**Kick-off: survey quadplane**

Small survey firms keep asking for a drone that maps large sites from farm tracks and clearings, where there is no runway. We will build an electric quadplane: a fixed-wing drone that four lift rotors raise and set down, with a separate drive for cruise. Each is made to order for one customer, about 24 a year, and camera fits will vary.

What it must do:
- Take off at 8.0 kg, including a 0.8 kg payload.
- Carry the usual mapping camera, looking down: 110 x 68 x 70 mm, four M3 threads on 96 x 54 mm in its lens face, fed at battery voltage.
- Run on the packs these firms own: six cells, 22.8 V, 8 Ah, 30 C, 165 x 65 x 50 mm, 1.1 kg. The motors may draw 4.55 kW at peak. Packs are changed without tools.
- Stay up for 25 minutes, two of them in hover, cruising at 18 to 20 m/s. It must still fly on its wing at 16 m/s.
- Lift at least 1.8 times its own weight.
- Span at most 2.5 m. Packed, it fits a load space 1.5 m long and 1.3 m wide, and one person rigs it with a single hex key.
- Take 3 g in flight, and a 3 g landing with a sideways force of 0.3 of the upward one.
- Survive a shower on the way home.
- Never start a motor while somebody is handling it.
- Be repairable with hand tools after a rough landing.

This is a middle-priced product: sound, but not exotic. We have a general light-engineering shop with lathes, presses, lasers, welding, routers, printers, lay-up, mills, benders and vacuum forming. Outside suppliers do castings, mouldings, extrusions, heat treatment, plating, springs and circuit boards.

# The design

Places are in mm: x from the centre line, y aft, z up from the boom axes.

**What the airframe must carry**

1. **Load cases.** 8.0 kg weighs 78 N, so 3 g is 235 N. In flight each outer wing panel takes about 60 N of that. On landing the nose takes 65%, about 150 N up with 45 N sideways, and each fin foot about 41 N up with 12 N sideways.

**Where the propellers can turn**

2. **Two booms and a pusher.** Each boom carries two lift rotors and a fin, so no separate tail boom or rotor arms are needed. A tractor propeller would blow over the camera. On the nose's axis, a 14 inch one would also clear the ground by only about 6 mm. Behind the pod and above the booms' axes it clears by about 80 mm.

3. **15 inch lift propellers.** The rear rotor must fit between the trailing edge (y 280) and the fin (about y 714). A 381 mm disc at y 494 leaves 23 mm ahead and about 29 mm behind. A 17 inch one would leave about 4 mm at the fin. The rotors stand on an 804 mm square.

4. **Lift motors.** 400 rpm/V suits the small disc. Full throttle should give 44 N per rotor. Hover at 78.5 N needs 19.6 N each, or 0.85 x 19.6/44 = 0.38 N m against 0.6 rated.

**A wing that comes apart outside the booms**

5. **Area.** A 2,235 mm span and 267 mm root chord give 0.54 m². With a lift coefficient of 1.3, it stalls near 14 m/s.

6. **Joint at x 429.** A joint at the pod would mean unplugging motor and tail leads every time. Just outside the booms, only the aileron lead crosses. One M3 screw locks each panel.

7. **Spar.** A 20 x 0.9 mm aluminium tube runs through the pod. At the pod's side it sees about 45 N m: 45,000/247 = 182 MPa, before the booms' weight relieves it, against a yield of about 240 MPa. The 18 x 1.5 mm joiner, bent to 5 degrees, sees 60 x 292/296 = 59 MPa.

8. **Plywood ribs and skins.** A moulded composite wing needs upper and lower moulds for each hand, too much for 24 aircraft. Laser-cut ribs need none. The outer panels keep a sheeted nose box. Behind it, six bays are open under clear film, which saves about 33 g of plywood a panel. Toward the tip the upper line slides down the nose's slope, so the skin tapers yet bends one way only. Pod, ribs and skins are of poplar plywood, tips and control surfaces of balsa: in birch and spruce they would weigh 0.67 kg more. A 3 g landing on the nose bends the pod's sides, where round opening and spar hole lie one above the other, to about 150 x 309/7,000 = 7 MPa, against roughly 20 for poplar plywood. One on a fin twists the inner wing and shears its 1 mm skins by 41 x 650/(2 x 5,900) = 2.3 MPa, against roughly 4. Both are to be tested.

**Booms and tail**

9. **25 x 0.8 mm aluminium booms.** A straight fin landing bends the slotted sections to just under 80 MPa; the foot stands 54 mm to the side and may drift, so they are twisted too, which is to be tested. Carbon would save about 70 g a boom, but costs more and splits more easily at slots and peg holes. Two printed split clamps hold each boom under the wing and four more hold its two motor plates; one peg at each of these three places sets position and roll.

10. **Fins as rear feet.** They lean in by 18 degrees, carry the tailplane and save a rear undercarriage. The price is that they touch the ground on bare wood; a replaceable shoe must be added.

11. **Control torque.** Full dynamic pressure at 20 m/s (245 Pa) on the elevator gives 245 x 0.0306 x 0.024 = 0.18 N m. That is an upper bound for 20 degrees of throw, but leaves out the pusher's slipstream. An aileron needs under 0.1 N m and both rudders about 0.04. Each servo gives 0.15 N m rated and 0.29 at stall, through links of about 1:1. As 0.18 exceeds the rating, the elevator's load must be worked out with slipstream, or its servo be stronger. One servo moves both rudders.

**Camera below, battery above, balance between**

12. **Sloping battery.** A level pack would run 24 mm into the camera. At 22 degrees it passes about 4 mm over it and puts its weight forward. The canopy is held by magnets, so the pack is unplugged, unstrapped and drawn up its tray without tools.

13. **Nose leg.** One 6 mm spring-steel wire is stressed to about 500 MPa by landing with drift: (150 x 31 + 45 x 131)/21.2. Mild steel would stay bent.

**Power and cables**

14. **One pack, one board.** At 0.0239 N m/A the lift motors peak at 142 A together and the pusher at 57 A: 199 A x 22.8 V = 4.54 kW. The pack allows 240 A. The battery plug carries 110 A continuously and 300 A at peak, so full lift is for bursts.

15. **Pusher.** With a glide ratio of 9 and a propeller efficiency of 65%, 8.7 N at 18 m/s needs about 0.33 N m at 7,000 rpm, against 0.9 rated.

16. **Routes.** Lift leads cross the ribs, drop into the booms and end in latching plugs near the rotors. Tail leads run through booms and fins. Rubber edging protects them at the boom slots. A loop of spare aileron lead lets a panel be drawn off before it is unplugged.

**Making 24 a year**

- Plywood frames, trays, ribs and repair patches: laser-cut, with tabs and slots in the pod that replace assembly jigs.
- Curved plywood skins and pod sides: laser-cut, then bent hot.
- Spruce edges and spar caps, balsa control surfaces: sawn from strip; balsa tips and spruce fairings routed.
- Nose, deck hoop, clamps, brackets and horns: printed in nylon powder.
- Hatch, cowl and canopy: vacuum-formed over simple plugs.
- Tubes: sawn, slotted and drilled in jigs. Motor plates: laser-cut aluminium.
- Bought: motors, propellers, servos, controllers, avionics, fuses, connectors, hinges, ball links and fasteners.

**Assembly and service**

1. Build the pod on its floor, with fuses, power board and controllers inside.
2. Pass spar and drag tubes through the pod.
3. Slide on the open inner panels, bond every rib, pin the joiners, then close the upper skins.
4. Clamp on the booms; fit fins, rudders and lift drives.
5. Screw on the tailplane and connect the rudders.
6. Plug on and lock the outer panels.
7. Fit pusher, cowl, avionics, camera and battery, then hatch and canopy. Propellers go on last.

The leg comes off with four screws, and a damaged fin leaves with its boom.

**Check against the brief**

| Target | Verdict |
|---|---|
| 8.0 kg with payload | To be tested: in birch plywood and spruce it would come to 8.17 kg, plus 0.4 kg of cables and 0.04 kg of fuses. Poplar plywood, about a third lighter, saves 0.43 kg of the 1.3 kg in pod, ribs and skins; balsa, about 60% lighter, saves 0.24 kg of the 0.4 kg in tips and control surfaces. 8.61 - 0.67 = 7.94 kg leaves only 60 g for glue and paint, so it has to be weighed, and lightened if over |
| Camera fit | Fit met: 110 x 68 mm in a 114 x 72 mm opening, 4 mm under the pack, fed at 22.8 V; it hangs on a plywood tray with four screws, which is recut for other cameras up to that size. Leg and pitot tube may stand in the slanted lenses' view, which has to be drawn; if they do, they must be moved |
| Given pack, changed without tools | Open: it fits the bay (170 x 70 x 55 mm) and changes without tools, but needs a QS8-S plug; the firms have yet to be asked whether they will fit one |
| 4.55 kW peak | Not shown: 4.54 kW for all five motors leaves 0.2%, without no-load current or a full pack's higher voltage; the draw must be measured and the controllers limited to suit |
| 25 minutes | To be tested: 114 Wh remain after hover and a 20% reserve, so cruise may draw 297 W, which needs a glide ratio near 9 |
| Cruise at 18 to 20 m/s | To be tested |
| Flight at 16 m/s | To be tested: stall calculated at 14 m/s |
| Lift of 1.8 times weight | To be tested: 176/78.5 = 2.2 |
| Span 2.5 m | Met: 2.24 m |
| Packed 1.5 x 1.3 m | Met: 1.35 x 1.18 m, lift propellers parked along the booms and outer panels laid under the wing |
| One hex key | Met: only the two panel lock screws are turned, both with a 2 mm key |
| 3 g flight and landing | To be tested: stresses above are below yield in the metal and below the strength of the poplar plywood |
| Shower | To be tested: board guarded, but pusher and servos unsealed, so these need sealed types or covers first |
| No accidental start | Not yet met: safety switch blocks arming, battery plug cuts every drive, but with the pack plugged in one autopilot fault could start a motor; a separate cut-off in the motor supply must be added |
| Hand-tool repair | Partly met: leg, booms with fins, tailplane and outer panels unscrew; pod and inner wing are glued, so each aircraft is delivered with plywood patches, 1 and 3 mm thick, for gluing in by hand, which aren't in the model yet; a patched pod has still to be load-tested |
| Price | Not costed; to be worked out before release |

Weak spots: a short in the motor supply could start a fire, so a 200 A main fuse sits on the floor about 50 mm of lead behind the battery socket. Autopilot and servos are fed from ahead of it through a 5 A fuse of their own, so that they still steer when it blows. The main fuse's rating has to be tested, as it must outlast 199 A bursts or the aircraft drops. With an empty bay the balance moves about 20 mm aft, so a lighter payload must be made up to 0.8 kg with weights.

I am holding the release until the main fuse has been tested, a poplar pod has borne 3 g and all other open points above are settled.

design.py (build123d, millimetres) builds the pieces and their assembly, and ends with product, the parts list, where each made piece names the folder of its shop programs. Its other words: bodies: what moves as one, the first standing still; joins: how the copies of a body hold; joints: a tree, each at 0 in the pose drawn; loops: pins that close a linkage; cables: drawn only; order: each copy with the way it comes from, and how far; show: about six seconds of the product at work; yearly: how many are made in a year; spec: the ratings, loads, sizes and flows of such a product; drives: what moves each axis; tools: tool points with their payload; balances: it walks, flies, swims or balances. Part 1 of 4:

FILE: design.py
"""Twin-boom quadplane VTOL drone: wooden wing, tail and pod, aluminium booms, four lift rotors and a pusher.

Sizes are in the airframe's own axes: x to port, y aft, z up from the booms' axes. STANCE sets it on the floor.
"""

from functools import cache
from math import atan, cos, degrees, hypot, pi, radians, sin, sqrt, tan

from build123d import *


def sind(angle):
    return sin(radians(angle))


def cosd(angle):
    return cos(radians(angle))


def tand(angle):
    return tan(radians(angle))


# ---------------------------------------------------------------- stock and fits
SKIN = 1  # sheeting
PLY = 3  # ribs, formers, trays
GLUE, BUSH_PLAY = 0.1, 0.15  # a glue line, and the one round a printed bush
SLOT = PLY + 2 * GLUE
SEAM = 0.3  # between pieces that come apart
SHELL = 1.0  # wall of the vacuum-formed covers, and the splash guards
M2_CLEAR, M3_CLEAR, M4_CLEAR = 2.4, 3.4, 4.5
T_NUT_D, SMALL_T_NUT_D, MAGNET_D, WASHER_T = 4.4, 3.2, 8, 0.5
DOWEL_D, DOWEL_HOLE, LEAD_IN = 3, 3.05, 0.3
SERVO_SOCKET, SERVO_PLUG = (8, 4, 12), 8  # a latching three-pin servo connector
MOTOR_SOCKET, MOTOR_PLUG = (20, 10, 18), 14  # a latching three-pole motor connector

# ---------------------------------------------------------------- wing
# A panel's own axes: along the span, aft from the root's leading edge, up from the flat underside.
SPAN, DIHEDRAL = 2235, 5
LE_Y, WING_Z = 13, 26
ROOT_X, SEAM_X = 102, 429
CHORD, NOSE_R = 267, 6
SKIN_START, NOSE_SLOPE = (10, 15), 30  # where the upper skin leaves the leading edge
CAMBER = [(22, 45, 26), (2, 400, 16)]  # the upper line: straight, then radius and angle of the bend
TAIL_SLOPE = sum(bend[2] for bend in CAMBER) - NOSE_SLOPE
LE_BACK = 14
LOWER_SHORT = 2  # the lower skin ends under the upper one
SKIN_JOINT = 178
TUBE_AT, TUBE_D, TUBE_WALL = (66, SKIN + PLY + 10), 20, 0.9
DRAG_AT, DRAG_D, DRAG_WALL = (178, 8.5), 10, 0.5
JOINER_D, JOINER_WALL, JOINER_LEG, JOINER_R = 18, 1.5, 150, 80
JOINER_PIN, JOINER_DOWEL = 295, 32  # a dowel through spar tube, joiner and web sets the joiner's depth and roll
WEB_AT, CAP = 85, (8, 3)
POWER_WAY, LEAD_WAY = (140, 13, 34, 14), (110, 16, 10)  # cable ways through the ribs, which pass the leads' plugs
INNER_SPAN = SEAM_X - ROOT_X

RIB_PITCH, FIRST_RIB = 83, 78
RIBS = [FIRST_RIB + k * RIB_PITCH for k in range(7)]
PANEL = RIBS[-1] + PLY / 2
TIP = round((SPAN / 2 - SEAM_X) / cosd(DIHEDRAL) - PANEL, 1)
LE_SWEEP, BOX_SWEEP = 22 / PANEL, 16 / PANEL
SLIDE = 20 / PANEL  # toward the tip the upper line slides down the nose's slope: the panel tapers and its skin still bends one way only
DRIFT = (LE_SWEEP - SLIDE * cosd(NOSE_SLOPE), -SLIDE * sind(NOSE_SLOPE))
TE_SWEEP = DRIFT[0] + DRIFT[1] / tand(TAIL_SLOPE)
CAP_STRIP, BAY_BACK = 14, 186
REAR_SPAR, REAR_SPAR_T = 203, 6
CUT_OUT = (RIBS[0] + PLY / 2, RIBS[5] - PLY / 2)
SUB_SPAR, SUB_SPAR_AT = (8, 6), 167
SPAR_START, SOCKET_START, DRAG_START = 6.5, 2.6, -9
LOCK_AT, LOCK_PLUG, LOCK_SEAT = 135, 24, -1  # the screw that locks an outer panel, and the plug that holds its nut
PIN_NOSE = 12  # the tapered ends of joiner and drag tube
TIP_APEX, TIP_RISE = 124, 3  # the underside slopes up toward the end
FAIRING_T, FAIRING_COVE, FAIRING_RISE = ROOT_X - 93, 8, 3
FILM, FILM_GLUE, FILM_LAP = 0.15, 0.03, 6  # clear covering over the open bays

# ---------------------------------------------------------------- booms
BOOM_X, BOOM_D, BOOM_WALL = 402, 25, 0.8
BOOM_Y, FIN_Y = (-353, 712), 826
STUB_D, STUB_IN, BUSH_FLANGE = 18, 40, 2  # the thinner tube that carries a fin
ROTOR_Y = (-310, 494)
PLATE, PLATE_T, PLATE_HOLES = (50, 84), 2, (38, 72)
CLAMP, CLAMP_GAP, CLAMP_PEG = (48, 10, 30), 1, (4, 3)
CLAMP_TOP = CLAMP[2] / 2
PLATE_TOP = CLAMP_TOP + PLATE_T
WING_CLAMP_Y = (36, 214)
PAD_W, PAD_Y, PAD_T = 52, (12, 232), 6
WEAR_T = WING_Z - PAD_T - CLAMP_TOP
PAD_WAY, GROMMET_WALL = (153, 50, 20), 1.5  # middle, length and width of the cable way
KEYED_Y = (ROTOR_Y[0] + PLATE_HOLES[1] / 2, ROTOR_Y[1] - PLATE_HOLES[1] / 2, WING_CLAMP_Y[0])  # one clamp of each pair is pegged to the boom
MOTOR_WAY, PLUG_BACK = 130, 89  # from each rotor toward the wing: the cable way, and the plug on top of the boom
BOOM_WAYS = [(ROTOR_Y[0] + MOTOR_WAY, 40, 13), (PAD_WAY[0], PAD_WAY[1], 13), (ROTOR_Y[1] - MOTOR_WAY, 40, 13)]
TAIL_LEAD_WAY = (80, 16, 10)  # in the boom's underside
STUB_PIN_Y, STUB_DOWEL = BOOM_Y[1] - STUB_IN / 2, 24  # a dowel through boom, bush and stub sets the fin's lean
HARDPOINT = (2 * (SEAM_X - PLY - GLUE - BOOM_X), 16, 6)
BOOM_RIB = BOOM_X - HARDPOINT[0] / 2 - GLUE - PLY / 2
INNER_RIBS = [ROOT_X + PLY / 2 + k * (BOOM_RIB - ROOT_X - PLY / 2) / 4 for k in range(5)]
TAIL_SOCKET_AT = (BOOM_RIB - PLY / 2 - SERVO_SOCKET[1] / 2, LEAD_WAY[0] - 2.5)  # in the wing's underside, beside the pad

# ---------------------------------------------------------------- tail
# A fin's own axes: aft from its hinge edge, up along its lean, outward.
CANT, FIN_RAKE = 18, 2.5
CORE = 6
TAIL_T = CORE + 2 * SKIN
EDGE = 6  # depth of the rounded leading edges
FIN_CHORD, FIN_TOP, FIN_FOOT, FIN_FRAME, FRAME = 110, 174, -174, 4, 8
FILLER, FILLER_W = 66, 12
FIN_WAY = -80  # the servo lead's place along the chord
RUDDER_CHORD, RUDDER_ENDS, RUDDER_RAKE = 22, (-158, 160), 45
RUDDER_HINGES, RUDDER_HORN = (-100, 100), 128
TAIL_Z, TAIL_HALF, TAIL_Y = 160, 344, (704, 780)
TAIL_SLOT = (755, 774)
TAIL_BAYS = [(57, 117), (125, 191), (199, 264), (272, 322), (330, 337)]
ELEVATOR_HALF, ELEVATOR_CHORD, ELEVATOR_T, ELEVATOR_CORNER = 340, 45, 6.5, 10
ELEVATOR_HINGES = (-326, -121, 121, 326)
TAIL_UNDER = TAIL_Z - TAIL_T / 2
BRACKET_Y, BRACKET_SCREWS, BRACKET_LEG, BRACKET_REACH, BRACKET_PEG_UP = 734, (666, 28), 3, 20, 162
TAIL_PLUG_Z = TAIL_UNDER - BRACKET_LEG - SERVO_SOCKET[1] / 2
TAIL_LEAD_Y, LEAD_CLIPS, LEAD_D = 716, (120, 240), 2.5  # the servo leads run under the tailplane's front spar

# ---------------------------------------------------------------- controls
HINGE_GAP, HINGE_D, HINGE_DEEP, HINGE_H = 1.5, 2.5, 10, 3.5
AILERON_HINGES = (120, 285, 450)
AILERON_BEVEL, END_PLAY = 9.5, 1.5
SERVO, SERVO_SHAFT = (40, 20, 36), 10  # a standard servo, and its shaft's distance from the end
SERVO_LUGS, LUG_T, LUG_DOWN = (48, 10), 2.5, 7
CRADLE_T = 1.5
SERVO_H = CRADLE_T + SERVO[1] / 2
ARM, ARM_T, ARM_UP = 20, 2.5, 2
ARM_MID = ARM_UP + ARM_T / 2
AILERON_SERVO = (310, 118)
ELEVATOR_SERVO, RUDDER_SERVO = (104, 741), (0, 770)
RAIL, BEARER, HATCH_EAR = (8, 12), (7, 12), 12
HORN_PEGS, PEG_D, PEG = (5, 14), 3, 3
BALL_D, BALL_W, LINK_LONG, LINK_ROD_D, LINK_ROD, LINK_THREAD = 5.5, 6, 17, 3, 340, 12
AILERON_ROD, ELEVATOR_ROD, LINK_SPACER = 72, 28, 2
RUDDER_BALL = (20, 12)  # behind the hinge, and in from the rudder's middle
THROW = {"aileron": 20, "elevator": 20, "rudder": 31}
RUDDER_SERVO_THROW = 29  # gives each rudder 25 degrees one way and 30 the other

# ---------------------------------------------------------------- pod
POD_HALF, FLOOR_Z, SILL_Z, POD_END = 93, -66, 62, 281
TAPER, WAIST_Y, WAIST_R = 12, -1, 50
SILL_BREAK, SILL_FRONT, CHIN_Y = -35, (-190, 35), -243
SILL_SLOPE = degrees(atan((SILL_Z - SILL_FRONT[1]) / (SILL_BREAK - SILL_FRONT[0])))
NOSE_RAKE = degrees(atan((SILL_FRONT[0] - CHIN_Y) / (SILL_FRONT[1] - FLOOR_Z)))
RAMP_Y, RAMP_R, RAMP = 120, 120, 27
VENT, VENT_PITCH = (24, 56), 40  # cooling air leaves by four slots in the ramp
PORT_D, PORTS = 62, [(-170, -24), (-50, -12), (66, -26)]
POD_IN = POD_HALF - PLY
FLOOR_TOP = FLOOR_Z + PLY
FORMER_Y, FIREWALL_T = (-112, 9, 204), 6
TAB = 20
MAIN_TABS, REAR_TABS, FIREWALL_TABS = (-35, 10), (0,), (18, 46)
CANOPY_APEX, CANOPY_BULGE, CANOPY_FRONT = 43, 5, -168  # along the sill, from its break
FINGER, FINGER_Y, FINGER_IN = (26, 10), (-82, 245), 5  # notches in the port side, under the rims of canopy and hatch
NOSE_WALL, HOOP_WALL, HOOP_FLANGE = 1.6, 2.5, 14
HOOP_SEAM, HOOP_SLOPE = (0.8, 40, 1.2), 6  # a groove along the deck's crown
HATCH_Y = (FORMER_Y[1] - PLY / 2 + 0.7, POD_END - 0.7)
HOLD_Y = (FORMER_Y[1] + PLY / 2, POD_END - FIREWALL_T)  # the room under the hatch
HATCH_MAGNETS = [(s * 78, y) for y in (24, 262) for s in (1, -1)]
CANOPY_MAGNETS = [(s * x, y) for x, y in ((72, -14), (43, -146)) for s in (1, -1)]  # along the sill
BATTERY, BATTERY_ROOM, PACK_VOLTS = (65, 165, 50), (74, 56), 22.8  # the bay takes a pack of up to 70 x 170 x 55
BATTERY_FRONT, BATTERY_TILT = (-244, -49), 22  # it slides down a sloping tray, over the camera and into the nose
TRAY_LONG, TRAY_W, TRAY_TONGUE, CHEEK_X = 146, (68, 84), 30, 18
STRAP, STRAP_AT = (20, 1.5), (70, 120)  # along the tray, each side of the pack's middle
GRIP, STOP_PAD, STOP_WALL = (10, 140, 1), (50, 24, 3), 2.5
CAMERA, CAMERA_Y, CAMERA_SCREWS = (110, 68, 70), -69, (96, 54)
BAY_SCREWS = (130, 40)
POWER_Z = -25  # top of the power tray
BOARD, BOARD_T, BOARD_Y, BOARD_HOLES, BOARD_SPACER = (116, 64), 2, 80, (106, 54), 6
BOARD_CORNER, OUTLET_PITCH, OUTLET_Y, INLET_Y = 3, 19, 22, 8
XT60_PINS, INLET_PINS = (7.2, 4.5), (14, 5.5)  # pitch and hole for an XT60 connector, and for two 8 AWG wires
QS8, QS8_PLUG, QS8_ENTRY, QS8_AT = (30, 15, 34), 26, 12, (-16, -22)  # the battery's connector stands upright under the canopy
HOLDER_WALL, HOLDER_SCREWS = 2.5, [(s * 14, z) for z in (-19, -34) for s in (1, -1)]
GUARD_BACK, GUARD_TOP = 118, 12  # the power tray's narrow part, with a splash guard on each edge
MAIN_FUSE, SMALL_FUSE, FUSE_AT = (18, 52, 22), (10, 24, 12), [(-INLET_PINS[0] / 2, 39), (-34, 46)]  # on the floor, behind the main former
ESC, ESC_PITCH, ESC_Y = (26, 56, 12), 32, 168
DECK, DECK_Y, DECK_SCREWS = (140, 132), 184, (124, 120)  # the avionics tray
SWITCH_AT = (-56, 40)  # on the port side
PITOT_AT, PITOT_PORTS, PITOT_DROP = (48, -136), 8, 45  # under the floor
COWL_SCREWS = [(s * x, z) for x, z in ((70, 19), (50, 104)) for s in (1, -1)]
LEG_D, LEG_R, LEG_AT, AXLE = 6, 9, (-14, -230), 33
LEG_BACK, LEG_ACROSS = 38, 32  # the leg's tail is a U that ends above the foot
LEG_CLAMP_Y, LEG_SCREWS, LEG_BLOCK = -203, (50, 24), (42, 9)
FOOT_D = 9

# Sections of the covers: y, half width, crown, shoulder, chine, keel, fullness above and below.
COWL_ROWS = [(POD_END + SEAM, 93, 129, 62, 40, -2, 2.2, 5), (297, 90, 127, 63, 42, 1, 2.2, 4.4), (313, 85, 125, 65, 46, 6, 2.2, 3.8), (329, 76, 122, 68, 52, 15, 2.2, 3.1),
             (343, 64, 118, 72, 60, 27, 2.1, 2.6), (355, 49, 113, 76, 69, 42, 2.1, 2.3), (363, 35, 108, 80, 77, 53, 2, 2.1), (368, 22, 103, 83, 81, 61, 2, 2)]
HATCH_ROWS = [(y, POD_HALF, crown, SILL_Z, 50, 40, 2.2, 4) for y, crown in ((HATCH_Y[0] - 2, 129), (sum(HATCH_Y) / 2, 136), (HATCH_Y[1] + 2, 129))]
DECK_CROWNS = [(10, 129, 2.2), (-20, 124, 2.2), (-50, 113, 2.2), (-80, 99, 2.3), (-110, 85, 2.3), (-140, 71, 2.4), (-172, 56, 2.5), (-204, 41, 2.6)]
NOSE_ROWS = [(-186, 53.7, 47, 37, -62, -66, 2.6, 8), (-206, 49.4, 43, 30, -62, -66, 2.6, 8), (-226, 45.2, 40, 12, -62, -66, 2.6, 8), (-246, 41, 36, 0, -58, -65, 2.7, 6),
             (-266, 37, 30, -6, -45, -60, 2.7, 4), (-286, 33, 19, -11, -32, -53, 2.6, 3), (-304, 28, 7, -15, -25, -45, 2.5, 2.6), (-319, 22, -2, -18, -22, -38, 2.3, 2.3),
             (-329, 15, -8, -19, -21, -32, 2.1, 2.1), (-334, 6, -15, -19.5, -20.5, -25, 2, 2)]

# ---------------------------------------------------------------- drives
LIFT_D, LIFT_H, LIFT_PCD, PROP_SCREWS = 56, 28, 25, 12
LIFT_PROP, LIFT_PITCH, LIFT_HUB = 381, 140, (22, 6)
PUSHER_Z, PUSHER_ANGLE = 82, 13
PUSHER_D, PUSHER_H, PUSHER_PCD, PUSHER_SHAFT, MOUNT_T = 50, 62, 30, 6, 12
PUSHER_PROP, PUSHER_PITCH, PUSHER_HUB = 356, 203, (24, 10)
ADAPTER_Y, ADAPTER_D, ADAPTER_BODY, ADAPTER_FLANGE, ADAPTER_STUD, ADAPTER_BORE = 358, 18, 22, 3, 24, 19
ADAPTER_PLAIN, ADAPTER_FLATS, SET_SCREWS, SHAFT_FLAT = 7, 14, (5, 13), 0.5

# ---------------------------------------------------------------- places
PITCH = 2  # nose up, on the nose leg and both fin feet
FOOT_Y = FIN_Y - FIN_CHORD + EDGE - FIN_FOOT * tand(FIN_RAKE)
AXIS_Z = FOOT_Y * sind(PITCH) - (FIN_FOOT * cosd(CANT) - TAIL_T / 2 * sind(CANT)) * cosd(PITCH)
AXLE_Z = (FOOT_D / 2 - AXIS_Z + LEG_AT[1] * sind(PITCH)) / cosd(PITCH)
STANCE = Pos(0, 0, AXIS_Z) * Rot(-PITCH, 0, 0)
INNER = Pos(0, LE_Y, WING_Z)
OUTER = Pos(SEAM_X, LE_Y, WING_Z) * Rot(0, -DIHEDRAL, 0)
FIN = Plane((BOOM_X, FIN_Y, 0), x_dir=(0, 1, 0), z_dir=(cosd(CANT), 0, sind(CANT))).location
SILL = Pos(0, SILL_BREAK, SILL_Z) * Rot(SILL_SLOPE, 0, 0)
BAY = Pos(0, *BATTERY_FRONT) * Rot(BATTERY_TILT, 0, 0)
FLANK = Plane((POD_HALF, WAIST_Y, 0), x_dir=(sind(TAPER), cosd(TAPER), 0), z_dir=(cosd(TAPER), -sind(TAPER), 0))
NOSE_JOINT = Plane((0, CHIN_Y, FLOOR_Z), x_dir=(1, 0, 0), z_dir=(0, -cosd(NOSE_RAKE), sind(NOSE_RAKE)))
ROOT_CUT = Plane((SEAM / cosd(DIHEDRAL), 0, 0), z_dir=(cosd(DIHEDRAL), 0, -sind(DIHEDRAL)))
LE_TURN = Rot(0, 0, degrees(atan(LE_SWEEP)))
SPAR_LINE = Pos(0, WEB_AT, 0) * Rot(0, 0, degrees(atan(BOX_SWEEP)))
TE_LINE = Pos(0, CHORD, 0) * Rot(0, 0, degrees(atan(TE_SWEEP)))
FLIP = Rot(180, 0, 0)
BASE = (Align.CENTER, Align.CENTER, Align.MIN)
TOP = (Align.CENTER, Align.CENTER, Align.MAX)


def grid(size, centre=(0, 0)):
    """Four points at the corners of a rectangle."""
    return [(centre[0] + i * size[0] / 2, centre[1] + j * size[1] / 2) for j in (-1, 1) for i in (1, -1)]


def on_circle(diameter):
    return grid((diameter * sind(45),) * 2)


def mirrored(points):
    """A half outline, closed by its image across x = 0."""
    return [*points, *((-x, y) for x, y in reversed(points))]


def starboard(part):
    with BuildPart() as piece:
        add(part.mirror(Plane.YZ))
    return piece.part


def bar(length, width, height):
    """A sawn stick along x."""
    with BuildPart() as piece:
        Box(length, width, height)
    return piece.part


def tube(length, diameter, wall, lead_in=0.0):
    """A sawn tube along x."""
    with BuildPart() as piece:
        with BuildSketch(Plane.YZ):
            Circle(diameter / 2)
            Circle(diameter / 2 - wall, mode=Mode.SUBTRACT)
        extrude(amount=length / 2, both=True)
        if lead_in:
            chamfer(piece.edges().filter_by(GeomType.CIRCLE).group_by(SortBy.RADIUS)[-1], lead_in)
    return piece.part


# ================================================================ wing


def camber(inset=0.0, span=0.0):
    """The upper line, inset under the surface, at a place along the outer panel."""
    start = Vector(SKIN_START[0] + inset * sind(NOSE_SLOPE) + DRIFT[0] * span, SKIN_START[1] - inset * cosd(NOSE_SLOPE) + DRIFT[1] * span)
    way = Vector(cosd(NOSE_SLOPE), sind(NOSE_SLOPE))
    with BuildLine() as line:
        for straight, radius, angle in CAMBER:
            flat = Line(start, start + way * straight)
            bend = JernArc(flat @ 1, way, radius - inset, -angle)
            start, way = bend @ 1, bend % 1
        Line(start, start + way * (CHORD / 2))
    return line.wire()


@cache
def height(chord, inset=0.0, span=0.0):
    """How high the upper line lies at a place along the chord."""
    upright = Axis((chord, -50, 0), (0, 1, 0))
    return next(hit[0].Y for edge in camber(inset, span).edges() if (hit := edge.find_intersection_points(upright)))


def skin_section(outer=0.0, inner=SKIN):
    top, under = camber(outer), camber(inner)
    with BuildSketch() as section:
        with BuildLine():
            add([*top.edges(), *under.edges()])
            Line(top @ 0, under @ 0)
            Line(top @ 1, under @ 1)
        make_face()
    return section.sketch


def rib_outline(span=0.0, end=None, floor=SKIN):
    """The room between the skins, behind the leading edge."""
    line = camber(SKIN + GLUE, span)
    front, end = LE_BACK + LE_SWEEP * span, end or CHORD + TE_SWEEP * span - 22
    with BuildSketch() as rib:
        with BuildLine():
            add(line.edges())
            Polyline(line @ 0, ((line @ 0).X, -40), ((line @ 1).X, -40), line @ 1)
        make_face()
        with Locations((front, floor)):
            Rectangle(end - front, 50, align=Align.MIN, mode=Mode.INTERSECT)
    return rib.sketch


def spar_top(span=0.0):
    """The upper cap lies level across the chord and straight along the span."""
    root, tip = (height(WEB_AT + BOX_SWEEP * x + CAP[0] / 2, SKIN + GLUE / 2, x) for x in (0, PANEL))
    return root + (tip - root) * span / PANEL


def lap_height(span=0.0):
    return (SKIN + spar_top(span)) / 2


def spar_notches(span=0.0, sweep=0.0):
    """Notches for both caps, and a rib's half of the cross lap with the web."""
    play = 2 * GLUE + sweep * PLY
    with BuildSketch() as notches:
        with Locations((WEB_AT + sweep * span, 0)):
            with Locations((0, SKIN + CAP[1] + GLUE)):
                Rectangle(CAP[0] + play, 10, align=(Align.CENTER, Align.MAX))
            with Locations((0, spar_top(span) - CAP[1] - GLUE)):
                Rectangle(CAP[0] + play, 10, align=(Align.CENTER, Align.MIN))
            with Locations((0, lap_height(span))):
                Rectangle(PLY + play, 20, align=(Align.CENTER, Align.MIN))
    return notches.sketch


def wing_ways():
    """Holes for both tubes and the cables, the same from the pod's side to the boom."""
    with BuildSketch() as ways:
        with Locations(TUBE_AT):
            Circle(TUBE_D / 2 + GLUE)
        with Locations(DRAG_AT):
            Circle(DRAG_D / 2 + GLUE)
        with Locations(POWER_WAY[:2]):
            SlotOverall(*POWER_WAY[2:])
        with Locations(LEAD_WAY[:2]):
            Circle(LEAD_WAY[2] / 2)
    return ways.sketch


def nose_section():
    """The moulded leading edge: a round nose, rebated for both skins."""
    u, h = SKIN_START
    sunk = SKIN + GLUE
    rebate = Vector(u + sunk * sind(NOSE_SLOPE), h - sunk * cosd(NOSE_SLOPE))
    with BuildSketch() as section:
        Polygon((u - h / tand(NOSE_SLOPE), 0), (u, 0), (u, SKIN), (LE_BACK, SKIN), (LE_BACK, rebate.Y + (LE_BACK - rebate.X) * tand(NOSE_SLOPE)), rebate, (u, h), align=None)
        fillet(section.vertices().sort_by(Axis.X)[0], NOSE_R)
    return section.sketch


def wing_section(grow=0.0, span=0.0):
    """The wing's whole outline, grown all round except at the trailing edge."""
    line, end = camber(-grow, span), CHORD + TE_SWEEP * span
    start = line @ 0
    with BuildSketch() as section:
        with BuildLine():
            add(line.edges())
            Polyline(start, start - Vector(cosd(NOSE_SLOPE), sind(NOSE_SLOPE)) * 80, ((line @ 1).X, -60), line @ 1)
        make_face()
        with Locations((end, -grow)):
            Rectangle(2 * CHORD, 60, align=(Align.MAX, Align.MIN), mode=Mode.INTERSECT)
        fillet(section.vertices().sort_by(Axis.X)[0], NOSE_R + grow)
    return section.sketch


FAIRING_REACH = sqrt(FAIRING_COVE**2 - (FAIRING_COVE - FAIRING_RISE) ** 2)


@cache
def make_port_fairing():
    """The root fillet: a cove from the pod's side on to the wing."""
    depths = [FAIRING_REACH * k / 4 for k in range(5)]
    with BuildPart() as fairing:
        loft([Plane.YZ.offset(FAIRING_T - depth) * wing_section(FAIRING_COVE - sqrt(FAIRING_COVE**2 - depth**2)) for depth in depths])
        extrude(fairing.faces().sort_by(Axis.X)[0], FAIRING_T - FAIRING_REACH)
        extrude(Plane.YZ * wing_ways(), FAIRING_T, mode=Mode.SUBTRACT)
    return fairing.part


def make_starboard_fairing():
    return starboard(make_port_fairing())


def make_spar_tube():
    with BuildPart() as spar:
        add(tube(2 * (SEAM_X - 1), TUBE_D, TUBE_WALL, LEAD_IN))
        with Locations(Plane.XZ), GridLocations(2 * JOINER_PIN, 0, 2, 1):
            Hole(DOWEL_HOLE / 2)
    return spar.part


def make_drag_tube():
    return tube(2 * BOOM_RIB + PLY, DRAG_D, DRAG_WALL, LEAD_IN)


JOINER_AT = (SEAM_X - TUBE_AT[1] * tand(DIHEDRAL / 2), *TUBE_AT)
LOCK_ALONG = LOCK_AT - TUBE_AT[1] * tand(DIHEDRAL / 2)


def make_joiner():
    """Bent to the dihedral; bonded and pinned in the spar tube, it carries the outer panel."""
    way = Vector(cosd(DIHEDRAL), 0, sind(DIHEDRAL))
    with BuildPart() as joiner:
        with BuildLine() as path:
            FilletPolyline((-JOINER_LEG, 0, 0), (0, 0, 0), way * JOINER_LEG, radius=JOINER_R)
        with BuildSketch(Plane.YZ.offset(-JOINER_LEG)):
            Circle(JOINER_D / 2)
            Circle(JOINER_D / 2 - JOINER_WALL, mode=Mode.SUBTRACT)
        sweep(path=path.line)
        ends = joiner.faces().filter_by(GeomType.PLANE)
        chamfer([edge for end in ends for edge in end.outer_wire().edges()], LEAD_IN)
        with Locations(Plane.XZ), Locations((JOINER_PIN - JOINER_AT[0], 0)):
            Hole(DOWEL_HOLE / 2)
        with Locations(Pos(way * LOCK_ALONG) * Rot(0, -DIHEDRAL, 0)):
            Cylinder(M3_CLEAR / 2, JOINER_D, align=TOP, mode=Mode.SUBTRACT)
    return joiner.part


def nosed_plug(end, long, bore, outside, tip):
    """Half the section of a plug along x: a shank for a tube's bore, a shoulder on the tube's end, and a tapered nose."""
    shank, shoulder = bore / 2 - BUSH_PLAY, outside / 2 - BUSH_PLAY
    with BuildSketch() as section:
        Polygon((end - long, 0), (end + PIN_NOSE, 0), (end + PIN_NOSE, tip / 2), (end + 1, shoulder), (end, shoulder), (end, shank), (end - long + 0.5, shank), (end - long, shank - 0.5), align=None)
    return section.sketch


def make_lock_plug():
    """Bonded in the joiner's end, it leads the joiner into the panel's socket; its pocket holds an M3 lock nut."""
    with BuildPart() as plug:
        revolve(nosed_plug(JOINER_LEG - LOCK_ALONG, LOCK_PLUG, JOINER_D - 2 * JOINER_WALL, JOINER_D, 10), Axis.X)
        Hole(M3_CLEAR / 2)
        with BuildSketch(Plane.XY.offset(LOCK_SEAT)):
            RegularPolygon(5.5 / 2 + BUSH_PLAY, 6, major_radius=False)
        extrude(amount=JOINER_D, mode=Mode.SUBTRACT)
    return plug.part


def make_drag_nose():
    """Bonded in the outer drag tube, it finds the end rib's hole from two degrees off."""
    with BuildPart() as nose:
        revolve(nosed_plug(0, PIN_NOSE, DRAG_D - 2 * DRAG_WALL, DRAG_D, 3), Axis.X)
    return nose.part


def make_inner_leading_edge():
    with BuildPart() as strip:
        extrude(Plane.YZ * nose_section(), INNER_SPAN / 2, both=True)
    return strip.part


def make_inner_lower_skin():
    with BuildPart() as skin:
        with BuildSketch():
            with Locations((ROOT_X, SKIN_START[0] + GLUE)):
                Rectangle(INNER_SPAN, CHORD - LOWER_SHORT - SKIN_START[0], align=Align.MIN)
            with Locations((BOOM_X, -LE_Y)):
                add(pad_holes(), mode=Mode.SUBTRACT)
            with Locations(TAIL_SOCKET_AT):
                Rectangle(SERVO_SOCKET[1] + GLUE, SERVO_SOCKET[0] + GLUE, mode=Mode.SUBTRACT)
        extrude(amount=SKIN / 2, both=True)
    return skin.part


JOINT_PLANE = Plane((0, SKIN_JOINT, height(SKIN_JOINT)), x_dir=(1, 0, 0), z_dir=(0, sind(TAIL_SLOPE), cosd(TAIL_SLOPE)))
REAR_SHEET = (CHORD - SKIN_JOINT) / cosd(TAIL_SLOPE) - SEAM


def make_inner_upper_skin():
    with BuildPart() as skin:
        extrude(Plane.YZ * skin_section(), INNER_SPAN / 2, both=True)
        split(bisect_by=Plane(JOINT_PLANE.origin, z_dir=JOINT_PLANE.y_dir), keep=Keep.BOTTOM)
    return skin.part


def make_inner_rear_skin():
    return bar(INNER_SPAN, REAR_SHEET, SKIN)


def make_inner_rib():
    with BuildPart() as rib:
        with BuildSketch():
            add(rib_outline())
            add(spar_notches(), mode=Mode.SUBTRACT)
            add(wing_ways(), mode=Mode.SUBTRACT)
            with Locations((40, 14)):
                SlotOverall(20, 14, mode=Mode.SUBTRACT)
        extrude(amount=PLY / 2, both=True)
    return rib.part


def make_end_rib():
    """Closes the inner panel; the outer panel's drag tube plugs into it."""
    with BuildPart() as rib:
        with BuildSketch():
            add(rib_outline())
            with Locations(TUBE_AT):
                Circle(TUBE_D / 2 + GLUE, mode=Mode.SUBTRACT)
            with Locations((DRAG_AT[0], DRAG_AT[1] - GLUE)):
                Circle(DRAG_D / 2 + 0.25, mode=Mode.SUBTRACT)
            with Locations(LEAD_WAY[:2]):
                Rectangle(SERVO_SOCKET[0] + GLUE, SERVO_SOCKET[1] + GLUE, mode=Mode.SUBTRACT)
        extrude(amount=PLY / 2, both=True)
    return rib.part


def web(start, end, ribs, top, lap, play):
    """A shear web between the caps, slotted from below for the ribs."""
    with BuildPart() as piece:
        with BuildSketch():
            Polygon((start, SKIN + CAP[1]), (end, SKIN + CAP[1]), (end, top(end) - CAP[1]), (start, top(start) - CAP[1]), align=None)
            with Locations(*((x, lap(x) + GLUE) for x in ribs)):
                Rectangle(PLY + play, 30, align=(Align.CENTER, Align.MAX), mode=Mode.SUBTRACT)
        extrude(amount=PLY / 2, both=True)
    return piece.part


def make_inner_web():
    with BuildPart() as piece:
        add(web(ROOT_X, SEAM_X - PLY, INNER_RIBS, lambda x: spar_top(), lambda x: lap_height(), 2 * GLUE))
        with Locations((JOINER_PIN, TUBE_AT[1])):
            Hole(DOWEL_D / 2 + GLUE)
    return piece.part


def make_inner_cap():
    return bar(INNER_SPAN - PLY, *CAP)


def make_hardpoint():
    """Carries two steel T-nuts, flanges up, for the boom's screws."""
    with BuildPart() as block:
        Box(*HARDPOINT)
        with GridLocations(PLATE_HOLES[0], 0, 2, 1):
            Hole(T_NUT_D / 2)
    return block.part


def box_edge(span):
    return WEB_AT + CAP[0] / 2 + 2 + BOX_SWEEP * span


def bays(grow=0.0):
    """The six open bays between the cap strips."""
    edges = [(a + CAP_STRIP / 2, b - CAP_STRIP / 2) for a, b in zip(RIBS, RIBS[1:])]
    edges = [(edges[0][0] + 2, edges[0][1]), *edges[1:-1], (edges[-1][0], edges[-1][1] - 3)]
    if grow:
        edges = [(edges[0][0] - grow, edges[-1][1] + grow)]
    with BuildSketch() as windows:
        for a, b in edges:
            Polygon((a, box_edge(a) - grow), (b, box_edge(b) - grow), (b, BAY_BACK + grow), (a, BAY_BACK + grow), align=None)
    return windows.sketch


def panel_plan(root, front, short):
    """An outer skin from above, with the aileron's cut-out and the bays."""
    back = [(x, CHORD - short + TE_SWEEP * x) for x in (PANEL, CUT_OUT[1], CUT_OUT[0], root)]
    with BuildSketch() as plan:
        Polygon((root, front + LE_SWEEP * root), (PANEL, front + LE_SWEEP * PANEL), *back[:2], (CUT_OUT[1], REAR_SPAR), (CUT_OUT[0], REAR_SPAR), *back[2:], align=None)
        add(bays(), mode=Mode.SUBTRACT)
    return plan.sketch


def make_outer_lower_skin():
    with BuildPart() as skin:
        with BuildSketch():
            add(panel_plan(SEAM + GLUE, SKIN_START[0] + GLUE, LOWER_SHORT))
            with Locations((LOCK_AT, TUBE_AT[0])):
                Circle(M3_CLEAR / 2, mode=Mode.SUBTRACT)
        extrude(amount=SKIN / 2, both=True)
    return skin.part


SKIN_WAY = Vector(1, *DRIFT)


@cache
def outer_sheeting():
    front = Plane(LE_TURN * Pos(0, SKIN_START[0] + GLUE, SKIN_START[1]) * Rot(NOSE_SLOPE - 90, 0, 0))
    with BuildPart() as skin:
        extrude(Plane.YZ * skin_section(), PANEL + 5, dir=SKIN_WAY)
        extrude(panel_plan(-5, 0, GLUE), 50, mode=Mode.INTERSECT)
        split(bisect_by=front)
        split(bisect_by=ROOT_CUT)
    return skin.part


def make_port_upper_skin():
    """Nose box, cap strips and rear strip in one sheet, as far as the aileron's end."""
    with BuildPart() as skin:
        add(outer_sheeting())
        split(bisect_by=Plane.YZ.offset(CUT_OUT[1] - GLUE), keep=Keep.BOTTOM)
    return skin.part


def make_starboard_upper_skin():
    return starboard(make_port_upper_skin())


def make_port_end_skin():
    with BuildPart() as skin:
        add(outer_sheeting())
        split(bisect_by=Plane.YZ.offset(CUT_OUT[1] + 2 * GLUE))
    return skin.part


def make_starboard_end_skin():
    return starboard(make_port_end_skin())


def make_port_upper_film():
    """Clear covering over the open bays."""
    with BuildPart() as film:
        extrude(Plane.YZ * skin_section(-FILM - FILM_GLUE, -FILM_GLUE), PANEL, dir=SKIN_WAY)
        extrude(bays(FILM_LAP), 50, mode=Mode.INTERSECT)
    return film.part


def make_starboard_upper_film():
    return starboard(make_port_upper_film())


def make_lower_film():
    with BuildPart() as film:
        with BuildSketch():
            add(bays(FILM_LAP))
            add(servo_hatch_plan(SEAM), mode=Mode.SUBTRACT)
            with Locations((AILERON_SERVO[0] + ARM_MID, AILERON_SERVO[1])):
                SlotOverall(28, 6, rotation=90, mode=Mode.SUBTRACT)
        extrude(amount=FILM / 2, both=True)
    return film.part


LE_ENDS = [Plane(LE_TURN.inverse() * plane.location) for plane in (ROOT_CUT, Plane.YZ.offset(PANEL))]


def make_port_leading_edge():
    with BuildPart() as strip:
        extrude(Plane.YZ * nose_section(), PANEL + 5)
        split(bisect_by=LE_ENDS[0])
        split(bisect_by=LE_ENDS[1], keep=Keep.BOTTOM)
    return strip.part


def make_starboard_leading_edge():
    return starboard(make_port_leading_edge())


def make_root_rib():
    """Stands upright at the seam, so the tubes cross it at the dihedral."""
    lift = (SEAM + PLY / 2) * tand(DIHEDRAL)
    with BuildPart() as rib:
        with BuildSketch():
            add(rib_outline(SPAR_START, floor=SKIN + 0.3))
            for (u, h), diameter in ((TUBE_AT, TUBE_D), (DRAG_AT, DRAG_D)):
                with Locations((u, h / cosd(DIHEDRAL) + lift)):
                    Circle(diameter / 2 + 0.2, mode=Mode.SUBTRACT)
            with Locations((LEAD_WAY[0] + 6, LEAD_WAY[1])):  # the aileron lead's service loop is drawn out through this
                SlotOverall(26, 13, mode=Mode.SUBTRACT)
        extrude(amount=PLY / 2, both=True)
    return rib.part


def make_outer_rib(number):
    """Rib 1 to 7 of the outer panel; those ahead of the aileron end at the rear spar."""
    span = RIBS[number - 1]
    with BuildPart() as rib:
        with BuildSketch():
            add(rib_outline(span + PLY / 2, REAR_SPAR - REAR_SPAR_T if 2 <= number <= 5 else None))
            add(spar_notches(span, BOX_SWEEP), mode=Mode.SUBTRACT)
            if number <= 3:
                for at, diameter in ((TUBE_AT, TUBE_D + 2 * GLUE), (DRAG_AT, DRAG_D + 2 * GLUE), (LEAD_WAY[:2], LEAD_WAY[2])):
                    with Locations(at):
                        Circle(diameter / 2, mode=Mode.SUBTRACT)
            elif number < 7:
                with Locations((TUBE_AT[0], lap_height(span))):
                    SlotOverall(30, 10, mode=Mode.SUBTRACT)
            if number in (2, 3):
                with Locations((SUB_SPAR_AT, SKIN)):
                    Rectangle(SUB_SPAR[0] + 2 * GLUE, 2 * (SUB_SPAR[1] + GLUE), mode=Mode.SUBTRACT)
        extrude(amount=PLY / 2, both=True)
    return rib.part


SPAR_END = PANEL - 0.2
SOCKET_END, DRAG_END = RIBS[2] + PLY, RIBS[3] - PLY / 2
SOCKET_LOCK = LOCK_AT - (SOCKET_START + SOCKET_END) / 2


def make_outer_web():
    return web(SPAR_START, SPAR_END, [x * hypot(1, BOX_SWEEP) for x in RIBS], spar_top, lap_height, 3 * GLUE)


def make_outer_cap():
    return bar(SPAR_END - SPAR_START, *CAP)


def make_socket():
    with BuildPart() as socket:
        add(tube(SOCKET_END - SOCKET_START, TUBE_D, TUBE_WALL))
        with Locations((SOCKET_LOCK, 0, 0)):
            Cylinder(M3_CLEAR / 2, TUBE_D, align=TOP, mode=Mode.SUBTRACT)
    return socket.part


def make_lock_block():
    with BuildPart() as block:
        Box(24, 16, PLY)
        Hole(M3_CLEAR / 2)
    return block.part


def make_outer_drag_tube():
    return tube(DRAG_END - DRAG_START, DRAG_D, DRAG_WALL)


def make_sub_spar():
    return bar(DRAG_END - CUT_OUT[0], *SUB_SPAR)


def make_rear_spar():
    a, b = CUT_OUT
    with BuildPart() as spar:
        with BuildSketch():
            Polygon((a, SKIN), (b, SKIN), *((x, height(REAR_SPAR, SKIN + GLUE / 2, x)) for x in (b, a)), align=None)
            with Locations(*((x, HINGE_H) for x in AILERON_HINGES)):
                Circle(HINGE_D / 2 + GLUE / 2, mode=Mode.SUBTRACT)
        extrude(amount=REAR_SPAR_T / 2, both=True)
    return spar.part


RAIL_X = AILERON_SERVO[0] - SERVO[2] - RAIL[0] / 2 - 0.5
RAIL_ENDS = (WEB_AT + CAP[0] / 2 + BOX_SWEEP * (RAIL_X + RAIL[0] / 2), SUB_SPAR_AT - SUB_SPAR[0] / 2)
BEARER_ENDS, BEARER_AT = (RAIL_X + RAIL[0] / 2, DRAG_END), RAIL_ENDS[1] - BEARER[0] / 2
SERVO_MID = AILERON_SERVO[1] + SERVO[0] / 2 - SERVO_SHAFT
HATCH_SCREWS = [(RAIL_X, SERVO_MID - 10), (RAIL_X, SERVO_MID + 20), (AILERON_SERVO[0] - 14, BEARER_AT)]
RAIL_HOLES, BEARER_HOLES = [chord - sum(RAIL_ENDS) / 2 for _, chord in HATCH_SCREWS[:2]], [HATCH_SCREWS[2][0] - sum(BEARER_ENDS) / 2]


def drilled_bar(ends, section, holes):
    with BuildPart() as stick:
        Box(ends[1] - ends[0], *section)
        with Locations(*((x, 0, 0) for x in holes)):
            Hole(SMALL_T_NUT_D / 2)
    return stick.part


def make_servo_rail():
    return drilled_bar(RAIL_ENDS, RAIL, RAIL_HOLES)


def make_servo_bearer():
    return drilled_bar(BEARER_ENDS, BEARER, BEARER_HOLES)


def servo_hatch_plan(grow=0.0):
    """The floor of an aileron servo's cradle with its ear, in the panel's axes."""
    long = SERVO[2] + RAIL[0]
    with BuildSketch() as plan:
        with Locations((AILERON_SERVO[0] - long / 2, SERVO_MID)):
            Rectangle(long + 2 * grow, LUG_SPAN + 2 * grow)
        with Locations((HATCH_SCREWS[2][0], RAIL_ENDS[1] - SEAM + grow)):
            Rectangle(HATCH_EAR + 2 * grow, HATCH_EAR, align=(Align.CENTER, Align.MAX))
    return plan.sketch


def tip_section(turn):
    """The last rib's outline, shrunk along a quarter ellipse."""
    long, thick = cosd(turn), 0.25 + 0.75 * cosd(turn) ** 1.3
    front, end = LE_SWEEP * PANEL, CHORD + TE_SWEEP * PANEL
    nose = [(front + NOSE_R * (1 - sind(a)), NOSE_R * (1 - cosd(a))) for a in (0, 30, 60, 90, 120, 150)]
    back = [(u, height(u, 0, PANEL)) for u in (front + d for d in (10, 18, 28, 42, 60, 85, 110, 135, 160, 182, end - front))]
    points = [Vector(TIP * sind(turn), TIP_APEX + (u - TIP_APEX) * long, h * thick ** (0.3 if u == end else 1)) for u, h in nose + back]
    steps = [0, *(sum(hypot(b[0] - a[0], b[1] - a[1]) ** 0.7 for a, b in zip((nose + back)[:k], (nose + back)[1:])) for k in range(1, len(points)))]
    heel = Vector(points[-1].X, points[-1].Y, 0)
    outline = Face(Wire([Edge.make_spline(points, parameters=steps), Edge.make_line(points[-1], heel), Edge.make_line(heel, points[0])]))
    return Rot(0, TIP_RISE, 0) * Pos(0, 0, heel.X * tand(TIP_RISE)) * outline


@cache
def make_port_tip():
    """Carved from the solid; its flat underside lies on z = 0."""
    with BuildPart() as tip:
        loft([tip_section(turn) for turn in (0, 14, 28, 41, 53, 63, 71, 78, 83)])
    return tip.part


def make_starboard_tip():
    return starboard(make_port_tip())


TE_H = height(CHORD)
AILERON_HINGE = REAR_SPAR + HINGE_GAP
AILERON_ENDS = (CUT_OUT[0] + END_PLAY, CUT_OUT[1] - END_PLAY)
AILERON_FRONT = TE_LINE.inverse() * Plane.XZ.offset(-AILERON_HINGE - HINGE_GAP).location
AILERON_STOCK = [(0, 0), (0, TE_H), (-60, TE_H + 60 * tand(TAIL_SLOPE) * hypot(1, TE_SWEEP)), (-60, 0)]
AILERON_HORN_X = AILERON_SERVO[0] + ARM_MID


def make_port_aileron():
    """Trailing-edge stock along x, trimmed to the cut-out and bevelled for its upward throw."""
    front = AILERON_HINGE + HINGE_GAP
    with BuildPart() as aileron:
        with BuildSketch(Plane.YZ):
            Polygon(*AILERON_STOCK, align=None)
        extrude(amount=PANEL, dir=(1, 0, 0))
        with BuildSketch(Plane(TE_LINE.inverse() * Plane.YZ.offset(AILERON_ENDS[0]).location)):
            Polygon((front, -1), (CHORD + 5, -1), (CHORD + 5, AILERON_BEVEL + 10), (front + 10 * tand(30), AILERON_BEVEL + 10), (front, AILERON_BEVEL), align=None)
        extrude(amount=AILERON_ENDS[1] - AILERON_ENDS[0], mode=Mode.INTERSECT)
        with Locations(AILERON_FRONT), Locations(*((x, HINGE_H) for x in AILERON_HINGES)):
            Hole(HINGE_D / 2 + GLUE / 2, HINGE_DEEP + 0.5)
        with Locations(*(TE_LINE.inverse() * Pos(AILERON_HORN_X, front + peg, 0) * FLIP for peg in HORN_PEGS)):
            Hole(PEG_D / 2 + GLUE, PEG + 0.5)
    return aileron.part


def make_starboard_aileron():
    return starboard(make_port_aileron())


# ================================================================ booms


def pad_holes():
    with BuildSketch() as holes:
        with Locations(*((s * PLATE_HOLES[0] / 2, y) for y in WING_CLAMP_Y for s in (1, -1))):
            Circle(M3_CLEAR / 2)
        with Locations((0, PAD_WAY[0])):
            SlotOverall(*PAD_WAY[1:], rotation=90)
    return holes.sketch


PAD_WINDOW = (83, 76, 36)


def pad(thickness):
    with BuildPart() as piece:
        with BuildSketch():
            with Locations((0, sum(PAD_Y) / 2)):
                RectangleRounded(PAD_W, PAD_Y[1] - PAD_Y[0], 3)
            add(pad_holes(), mode=Mode.SUBTRACT)
            with Locations((0, PAD_WINDOW[0])):
                SlotOverall(*PAD_WINDOW[1:], rotation=90, mode=Mode.SUBTRACT)
        extrude(amount=thickness / 2, both=True)
    return piece.part


def make_boom_pad():
    return pad(PAD_T)


def make_wear_plate():
    return pad(WEAR_T)


def make_boom():
    with BuildPart() as boom:
        with BuildSketch(Plane.XZ.offset(-BOOM_Y[1])):
            Circle(BOOM_D / 2)
            Circle(BOOM_D / 2 - BOOM_WALL, mode=Mode.SUBTRACT)
        extrude(amount=BOOM_Y[1] - BOOM_Y[0])
        with BuildSketch():
            for y, length, width in BOOM_WAYS:
                with Locations((0, y)):
                    SlotOverall(length, width, rotation=90)
        extrude(amount=BOOM_D, mode=Mode.SUBTRACT)
        with BuildSketch():
            with Locations((0, TAIL_LEAD_WAY[0])):
                SlotOverall(*TAIL_LEAD_WAY[1:], rotation=90)
        extrude(amount=-BOOM_D, mode=Mode.SUBTRACT)
        with Locations(*((0, y) for y in KEYED_Y)):
            Cylinder(CLAMP_PEG[0] / 2, BOOM_D, align=BASE, mode=Mode.SUBTRACT)
        with Locations((0, STUB_PIN_Y)):
            Cylinder(DOWEL_HOLE / 2, BOOM_D, align=TOP, mode=Mode.SUBTRACT)
    return boom.part


STUB = FIN_Y - BOOM_Y[1] + STUB_IN
FIN_SLOT = (FIN_CHORD + 0.8, TAIL_T + GLUE)


def make_fin_stub():
    """Slotted for the fin; its rear end lies on y = 0. One dowel hole leans it to port, the other to starboard."""
    with BuildPart() as stub:
        with BuildSketch(Plane.XZ):
            Circle(STUB_D / 2)
            Circle(STUB_D / 2 - BOOM_WALL, mode=Mode.SUBTRACT)
        extrude(amount=STUB)
        with BuildSketch():
            SlotOverall(2 * FIN_SLOT[0], FIN_SLOT[1], rotation=90)
        extrude(amount=STUB_D, both=True, mode=Mode.SUBTRACT)
        with Locations(*(Pos(0, STUB_PIN_Y - FIN_Y, 0) * Rot(0, lean, 0) for lean in (CANT, -CANT))):
            Hole(DOWEL_HOLE / 2)
    return stub.part


def make_stub_bush():
    """Bonded between boom and stub; its flange stops on the boom's end."""
    with BuildPart() as bush:
        Cylinder(BOOM_D / 2 - BOOM_WALL - BUSH_PLAY, STUB_IN, align=TOP)
        Cylinder(BOOM_D / 2, BUSH_FLANGE, align=BASE)
        Hole(STUB_D / 2 + BUSH_PLAY)
        ends = bush.edges().filter_by(GeomType.CIRCLE).group_by(Axis.Z)
        chamfer(ends[0] + ends[-1], 0.5)
        with Locations(Plane.XZ), Locations((0, STUB_PIN_Y - BOOM_Y[1])):
            Hole(DOWEL_D / 2 + BUSH_PLAY)
    return bush.part


def make_boom_clamp():
    """Half a split clamp: two screws across the gap draw a pair on to the boom."""
    with BuildPart() as clamp:
        with BuildSketch(Plane.XY.offset(CLAMP_TOP)):
            RectangleRounded(*CLAMP[:2], 3)
        extrude(amount=CLAMP_GAP / 2 - CLAMP_TOP)
        Cylinder(BOOM_D / 2, CLAMP[1], rotation=(90, 0, 0), mode=Mode.SUBTRACT)
        chamfer(clamp.edges().filter_by(GeomType.CIRCLE).filter_by(lambda edge: edge.radius > BOOM_D / 4), 0.5)
        with Locations((0, 0, CLAMP_TOP)), GridLocations(PLATE_HOLES[0], 0, 2, 1):
            Hole(M3_CLEAR / 2)
    return clamp.part


def make_keyed_clamp():
    """An upper half whose peg stands in a hole of the boom, and so sets its place and roll."""
    with BuildPart() as clamp:
        add(make_boom_clamp())
        with Locations((0, 0, BOOM_D / 2 - CLAMP_PEG[1])):
            Cylinder(CLAMP_PEG[0] / 2 - GLUE, CLAMP_PEG[1] + 1, align=BASE)
        chamfer(clamp.edges().filter_by(GeomType.CIRCLE).sort_by_distance((0, 0, BOOM_D / 4))[0], 0.6)
    return clamp.part


def make_motor_plate():
    with BuildPart() as plate:
        with BuildSketch():
            RectangleRounded(*PLATE, 3)
            Circle(3, mode=Mode.SUBTRACT)
            with Locations(*grid(PLATE_HOLES), *on_circle(LIFT_PCD)):  # four M3 on a 25 mm circle, the motor's face
                Circle(M3_CLEAR / 2, mode=Mode.SUBTRACT)
        extrude(amount=PLATE_T / 2, both=True)
    return plate.part


# ================================================================ tail


def fin_front(up):
    return EDGE - FIN_CHORD - up * tand(FIN_RAKE)


def fin_outline():
    heel = FIN_FOOT - fin_front(FIN_FOOT) * tand(PITCH) / cosd(CANT)
    with BuildSketch() as outline:
        Polygon((fin_front(FIN_FOOT), FIN_FOOT), (0, heel), (0, FIN_TOP), (fin_front(FIN_TOP), FIN_TOP), align=None)
        fillet(outline.vertices().group_by(Axis.X)[-1], 14)
    return outline.sketch


def fin_inlet():
    """Where the servo lead comes in from the boom."""
    with BuildSketch() as inlet:
        with Locations((FIN_WAY - 7, 0)):
            SlotOverall(22, 12)
    return inlet.sketch


FIN_EXIT = (BRACKET_Y - FIN_Y, TAIL_PLUG_Z / cosd(CANT))  # where the servo lead leaves the fin
BRACKET_PEGS = [(FIN_EXIT[0] + s * BRACKET_SCREWS[1] / 2, BRACKET_PEG_UP) for s in (1, -1)]

def fin_outlet():
    """The lead's way out, and holes for the bracket's pegs."""
    with BuildSketch() as outlet:
        with Locations(FIN_EXIT):
            SlotOverall(13, 9, rotation=90)
        with Locations(*BRACKET_PEGS):
            Circle(PEG_D / 2 + GLUE)
    return outlet.sketch


def make_fin_core():
    """An open frame with a rib and a block at each hinge; the servo lead rises behind its front member."""
    low, high = RUDDER_HINGES
    with BuildPart() as core:
        with BuildSketch():
            add(fin_outline())
            for a, b in ((FIN_FOOT + 13, low - FIN_FRAME / 2), (low + FIN_FRAME / 2, -10), (10, high - FIN_FRAME / 2), (high + FIN_FRAME / 2, FIN_TOP - 16)):
                Polygon((fin_front(a) + FIN_FRAME, a), (-FIN_FRAME, a), (-FIN_FRAME, b), (fin_front(b) + FIN_FRAME, b), align=None, mode=Mode.SUBTRACT)
            with Locations((0, low), (0, high)):
                Rectangle(HINGE_DEEP + FIN_FRAME, 10, align=(Align.MAX, Align.CENTER))
            with Locations((FIN_WAY, high / 2)):
                SlotOverall(high + 16, 8, rotation=90, mode=Mode.SUBTRACT)
            add(fin_inlet(), mode=Mode.SUBTRACT)
            add(fin_outlet(), mode=Mode.SUBTRACT)
        extrude(amount=CORE / 2, both=True)
        with Locations(Plane.YZ), Locations(*((v, 0) for v in RUDDER_HINGES)):
            Hole(HINGE_D / 2 + GLUE / 2, HINGE_DEEP + 0.5)
    return core.part


def make_fin_outer_skin():
    with BuildPart() as skin:
        extrude(fin_outline(), SKIN / 2, both=True)
    return skin.part


def make_fin_inner_skin():
    with BuildPart() as skin:
        with BuildSketch():
            add(fin_outline())
            add(fin_inlet(), mode=Mode.SUBTRACT)
            add(fin_outlet(), mode=Mode.SUBTRACT)
        extrude(amount=SKIN / 2, both=True)
    return skin.part


def edge_section():
    """A half-round leading edge whose back lies on x = 0."""
    with BuildSketch() as section:
        SlotOverall(2 * EDGE, TAIL_T)
        split(bisect_by=Plane.YZ, keep=Keep.BOTTOM)
    return section.sketch


FIN_EDGE, FIN_TOE = (FIN_TOP - FIN_FOOT) / cosd(FIN_RAKE), Plane((0, 0, 0), z_dir=(1, 1, 0))


def make_fin_leading_edge():
    with BuildPart() as strip:
        extrude(Plane.YZ * edge_section(), FIN_EDGE)
        split(bisect_by=FIN_TOE)
    return strip.part


def filler_section():
    with BuildSketch() as section:
        Circle(STUB_D / 2 - BOOM_WALL - GLUE)
        with Locations((0, TAIL_T / 2)):
            Rectangle(FILLER_W, STUB_D, align=(Align.CENTER, Align.MIN), mode=Mode.INTERSECT)
    return section.sketch


def make_stub_filler():
    """Fills the slotted stub on each side of the fin, for the glue."""
    with BuildPart() as filler:
        extrude(Plane.YZ * filler_section(), FILLER / 2, both=True)
    return filler.part


RUDDER_SECTION = mirrored([(CORE / 2, 0), (CORE / 2, RUDDER_CHORD / 2), (1, RUDDER_CHORD)])
RUDDER_CUTS = [Plane((0, end, 0), z_dir=(-sind(RUDDER_RAKE), s * cosd(RUDDER_RAKE), 0)) for end, s in zip(RUDDER_ENDS, (1, -1))]


def make_rudder():
    """Lies along y with its nose on x = 0, like the fin."""
    low, high = RUDDER_ENDS
    with BuildPart() as rudder:
        with BuildSketch(Plane.XZ.offset(-high)):
            Polygon(*((aft, out) for out, aft in RUDDER_SECTION), align=None)
        extrude(amount=high - low, dir=(0, -1, 0))
        for cut in RUDDER_CUTS:
            split(bisect_by=cut)
        with Locations(*(Pos(0, v, 0) * Rot(0, -90, 0) for v in RUDDER_HINGES)):
            Hole(HINGE_D / 2 + GLUE / 2, HINGE_DEEP + 0.5)
        with Locations((RUDDER_CHORD / 4, RUDDER_HORN, 0)):
            Hole(PEG_D / 2 + GLUE)
    return rudder.part


def tail_outline():
    with BuildSketch() as outline:
        with Locations((0, TAIL_Y[0] + EDGE)):
            Rectangle(2 * TAIL_HALF, TAIL_Y[1] - TAIL_Y[0] - EDGE, align=(Align.CENTER, Align.MIN))
    return outline.sketch


def tail_windows(spans, front, back=TAIL_SLOT[1]):
    with BuildSketch() as windows:
        for a, b in spans:
            with Locations((a, front), (-b, front)):
                Rectangle(b - a, back - front, align=Align.MIN)
    return windows.sketch


BRACKET_HOLES = sorted(grid(BRACKET_SCREWS, (0, BRACKET_Y)), reverse=True)


def make_tail_core():
    """Spars, ribs and end blocks in one frame."""
    front = TAIL_Y[0] + EDGE + FRAME - 2
    with BuildPart() as core:
        with BuildSketch():
            add(tail_outline())
            add(tail_windows([(PLY, TAIL_BAYS[0][0] - FRAME), *TAIL_BAYS[:-1]], front), mode=Mode.SUBTRACT)
            add(tail_windows(TAIL_BAYS[-1:], TAIL_SLOT[0]), mode=Mode.SUBTRACT)
            add(tail_windows([(a - 2, b + 2) for a, b in TAIL_BAYS[:-1]], front, TAIL_SLOT[0] - 2), mode=Mode.SUBTRACT)  # the ribs are thinner under the skin
            with Locations(*BRACKET_HOLES):
                Circle(1.5 / 2, mode=Mode.SUBTRACT)
        extrude(amount=CORE / 2, both=True)
        with Locations(*(Pos(x, TAIL_Y[1], 0) * Rot(-90, 0, 0) for x in ELEVATOR_HINGES)):
            Hole(HINGE_D / 2 + GLUE / 2, HINGE_DEEP + 0.5)
    return core.part


def make_tail_upper_skin():
    with BuildPart() as skin:
        with BuildSketch():
            add(tail_outline())
            add(tail_windows(TAIL_BAYS, TAIL_SLOT[0]), mode=Mode.SUBTRACT)
        extrude(amount=SKIN / 2, both=True)
    return skin.part


def make_tail_lower_skin():
    with BuildPart() as skin:
        with BuildSketch():
            add(tail_outline())
            with Locations(*BRACKET_HOLES):
                Circle(M2_CLEAR / 2, mode=Mode.SUBTRACT)
        extrude(amount=SKIN / 2, both=True)
    return skin.part


def make_tail_leading_edge():
    with BuildPart() as strip:
        extrude(Plane.YZ * edge_section(), TAIL_HALF, both=True)
    return strip.part


ELEVATOR_HINGE = TAIL_Y[1] + HINGE_GAP
ELEVATOR_SECTION = [(0, 0), (ELEVATOR_CHORD, 0), (ELEVATOR_CHORD, 1.2), (8, ELEVATOR_T), (1, ELEVATOR_T), (0, ELEVATOR_T - 1)]
ELEVATOR_HORN_X = ELEVATOR_SERVO[0] + ARM_MID


def make_elevator():
    with BuildPart() as elevator:
        with BuildSketch(Plane.YZ):
            Polygon(*ELEVATOR_SECTION, align=None)
        extrude(amount=ELEVATOR_HALF, both=True)
        fillet(elevator.edges().filter_by(Axis.Z).group_by(Axis.Y)[-1], ELEVATOR_CORNER)
        with Locations(Plane.XZ), Locations(*((x, HINGE_H) for x in ELEVATOR_HINGES)):
            Hole(HINGE_D / 2 + GLUE / 2, HINGE_DEEP + 0.5)
        with Locations(*(Pos(ELEVATOR_HORN_X, peg, 0) * FLIP for peg in HORN_PEGS)):
            Hole(PEG_D / 2 + GLUE, PEG + 0.5)
    return elevator.part


def fin_inside(z):
    """x of the port fin's inner face."""
    return BOOM_X - z * tand(CANT) - TAIL_T / 2 / cosd(CANT)
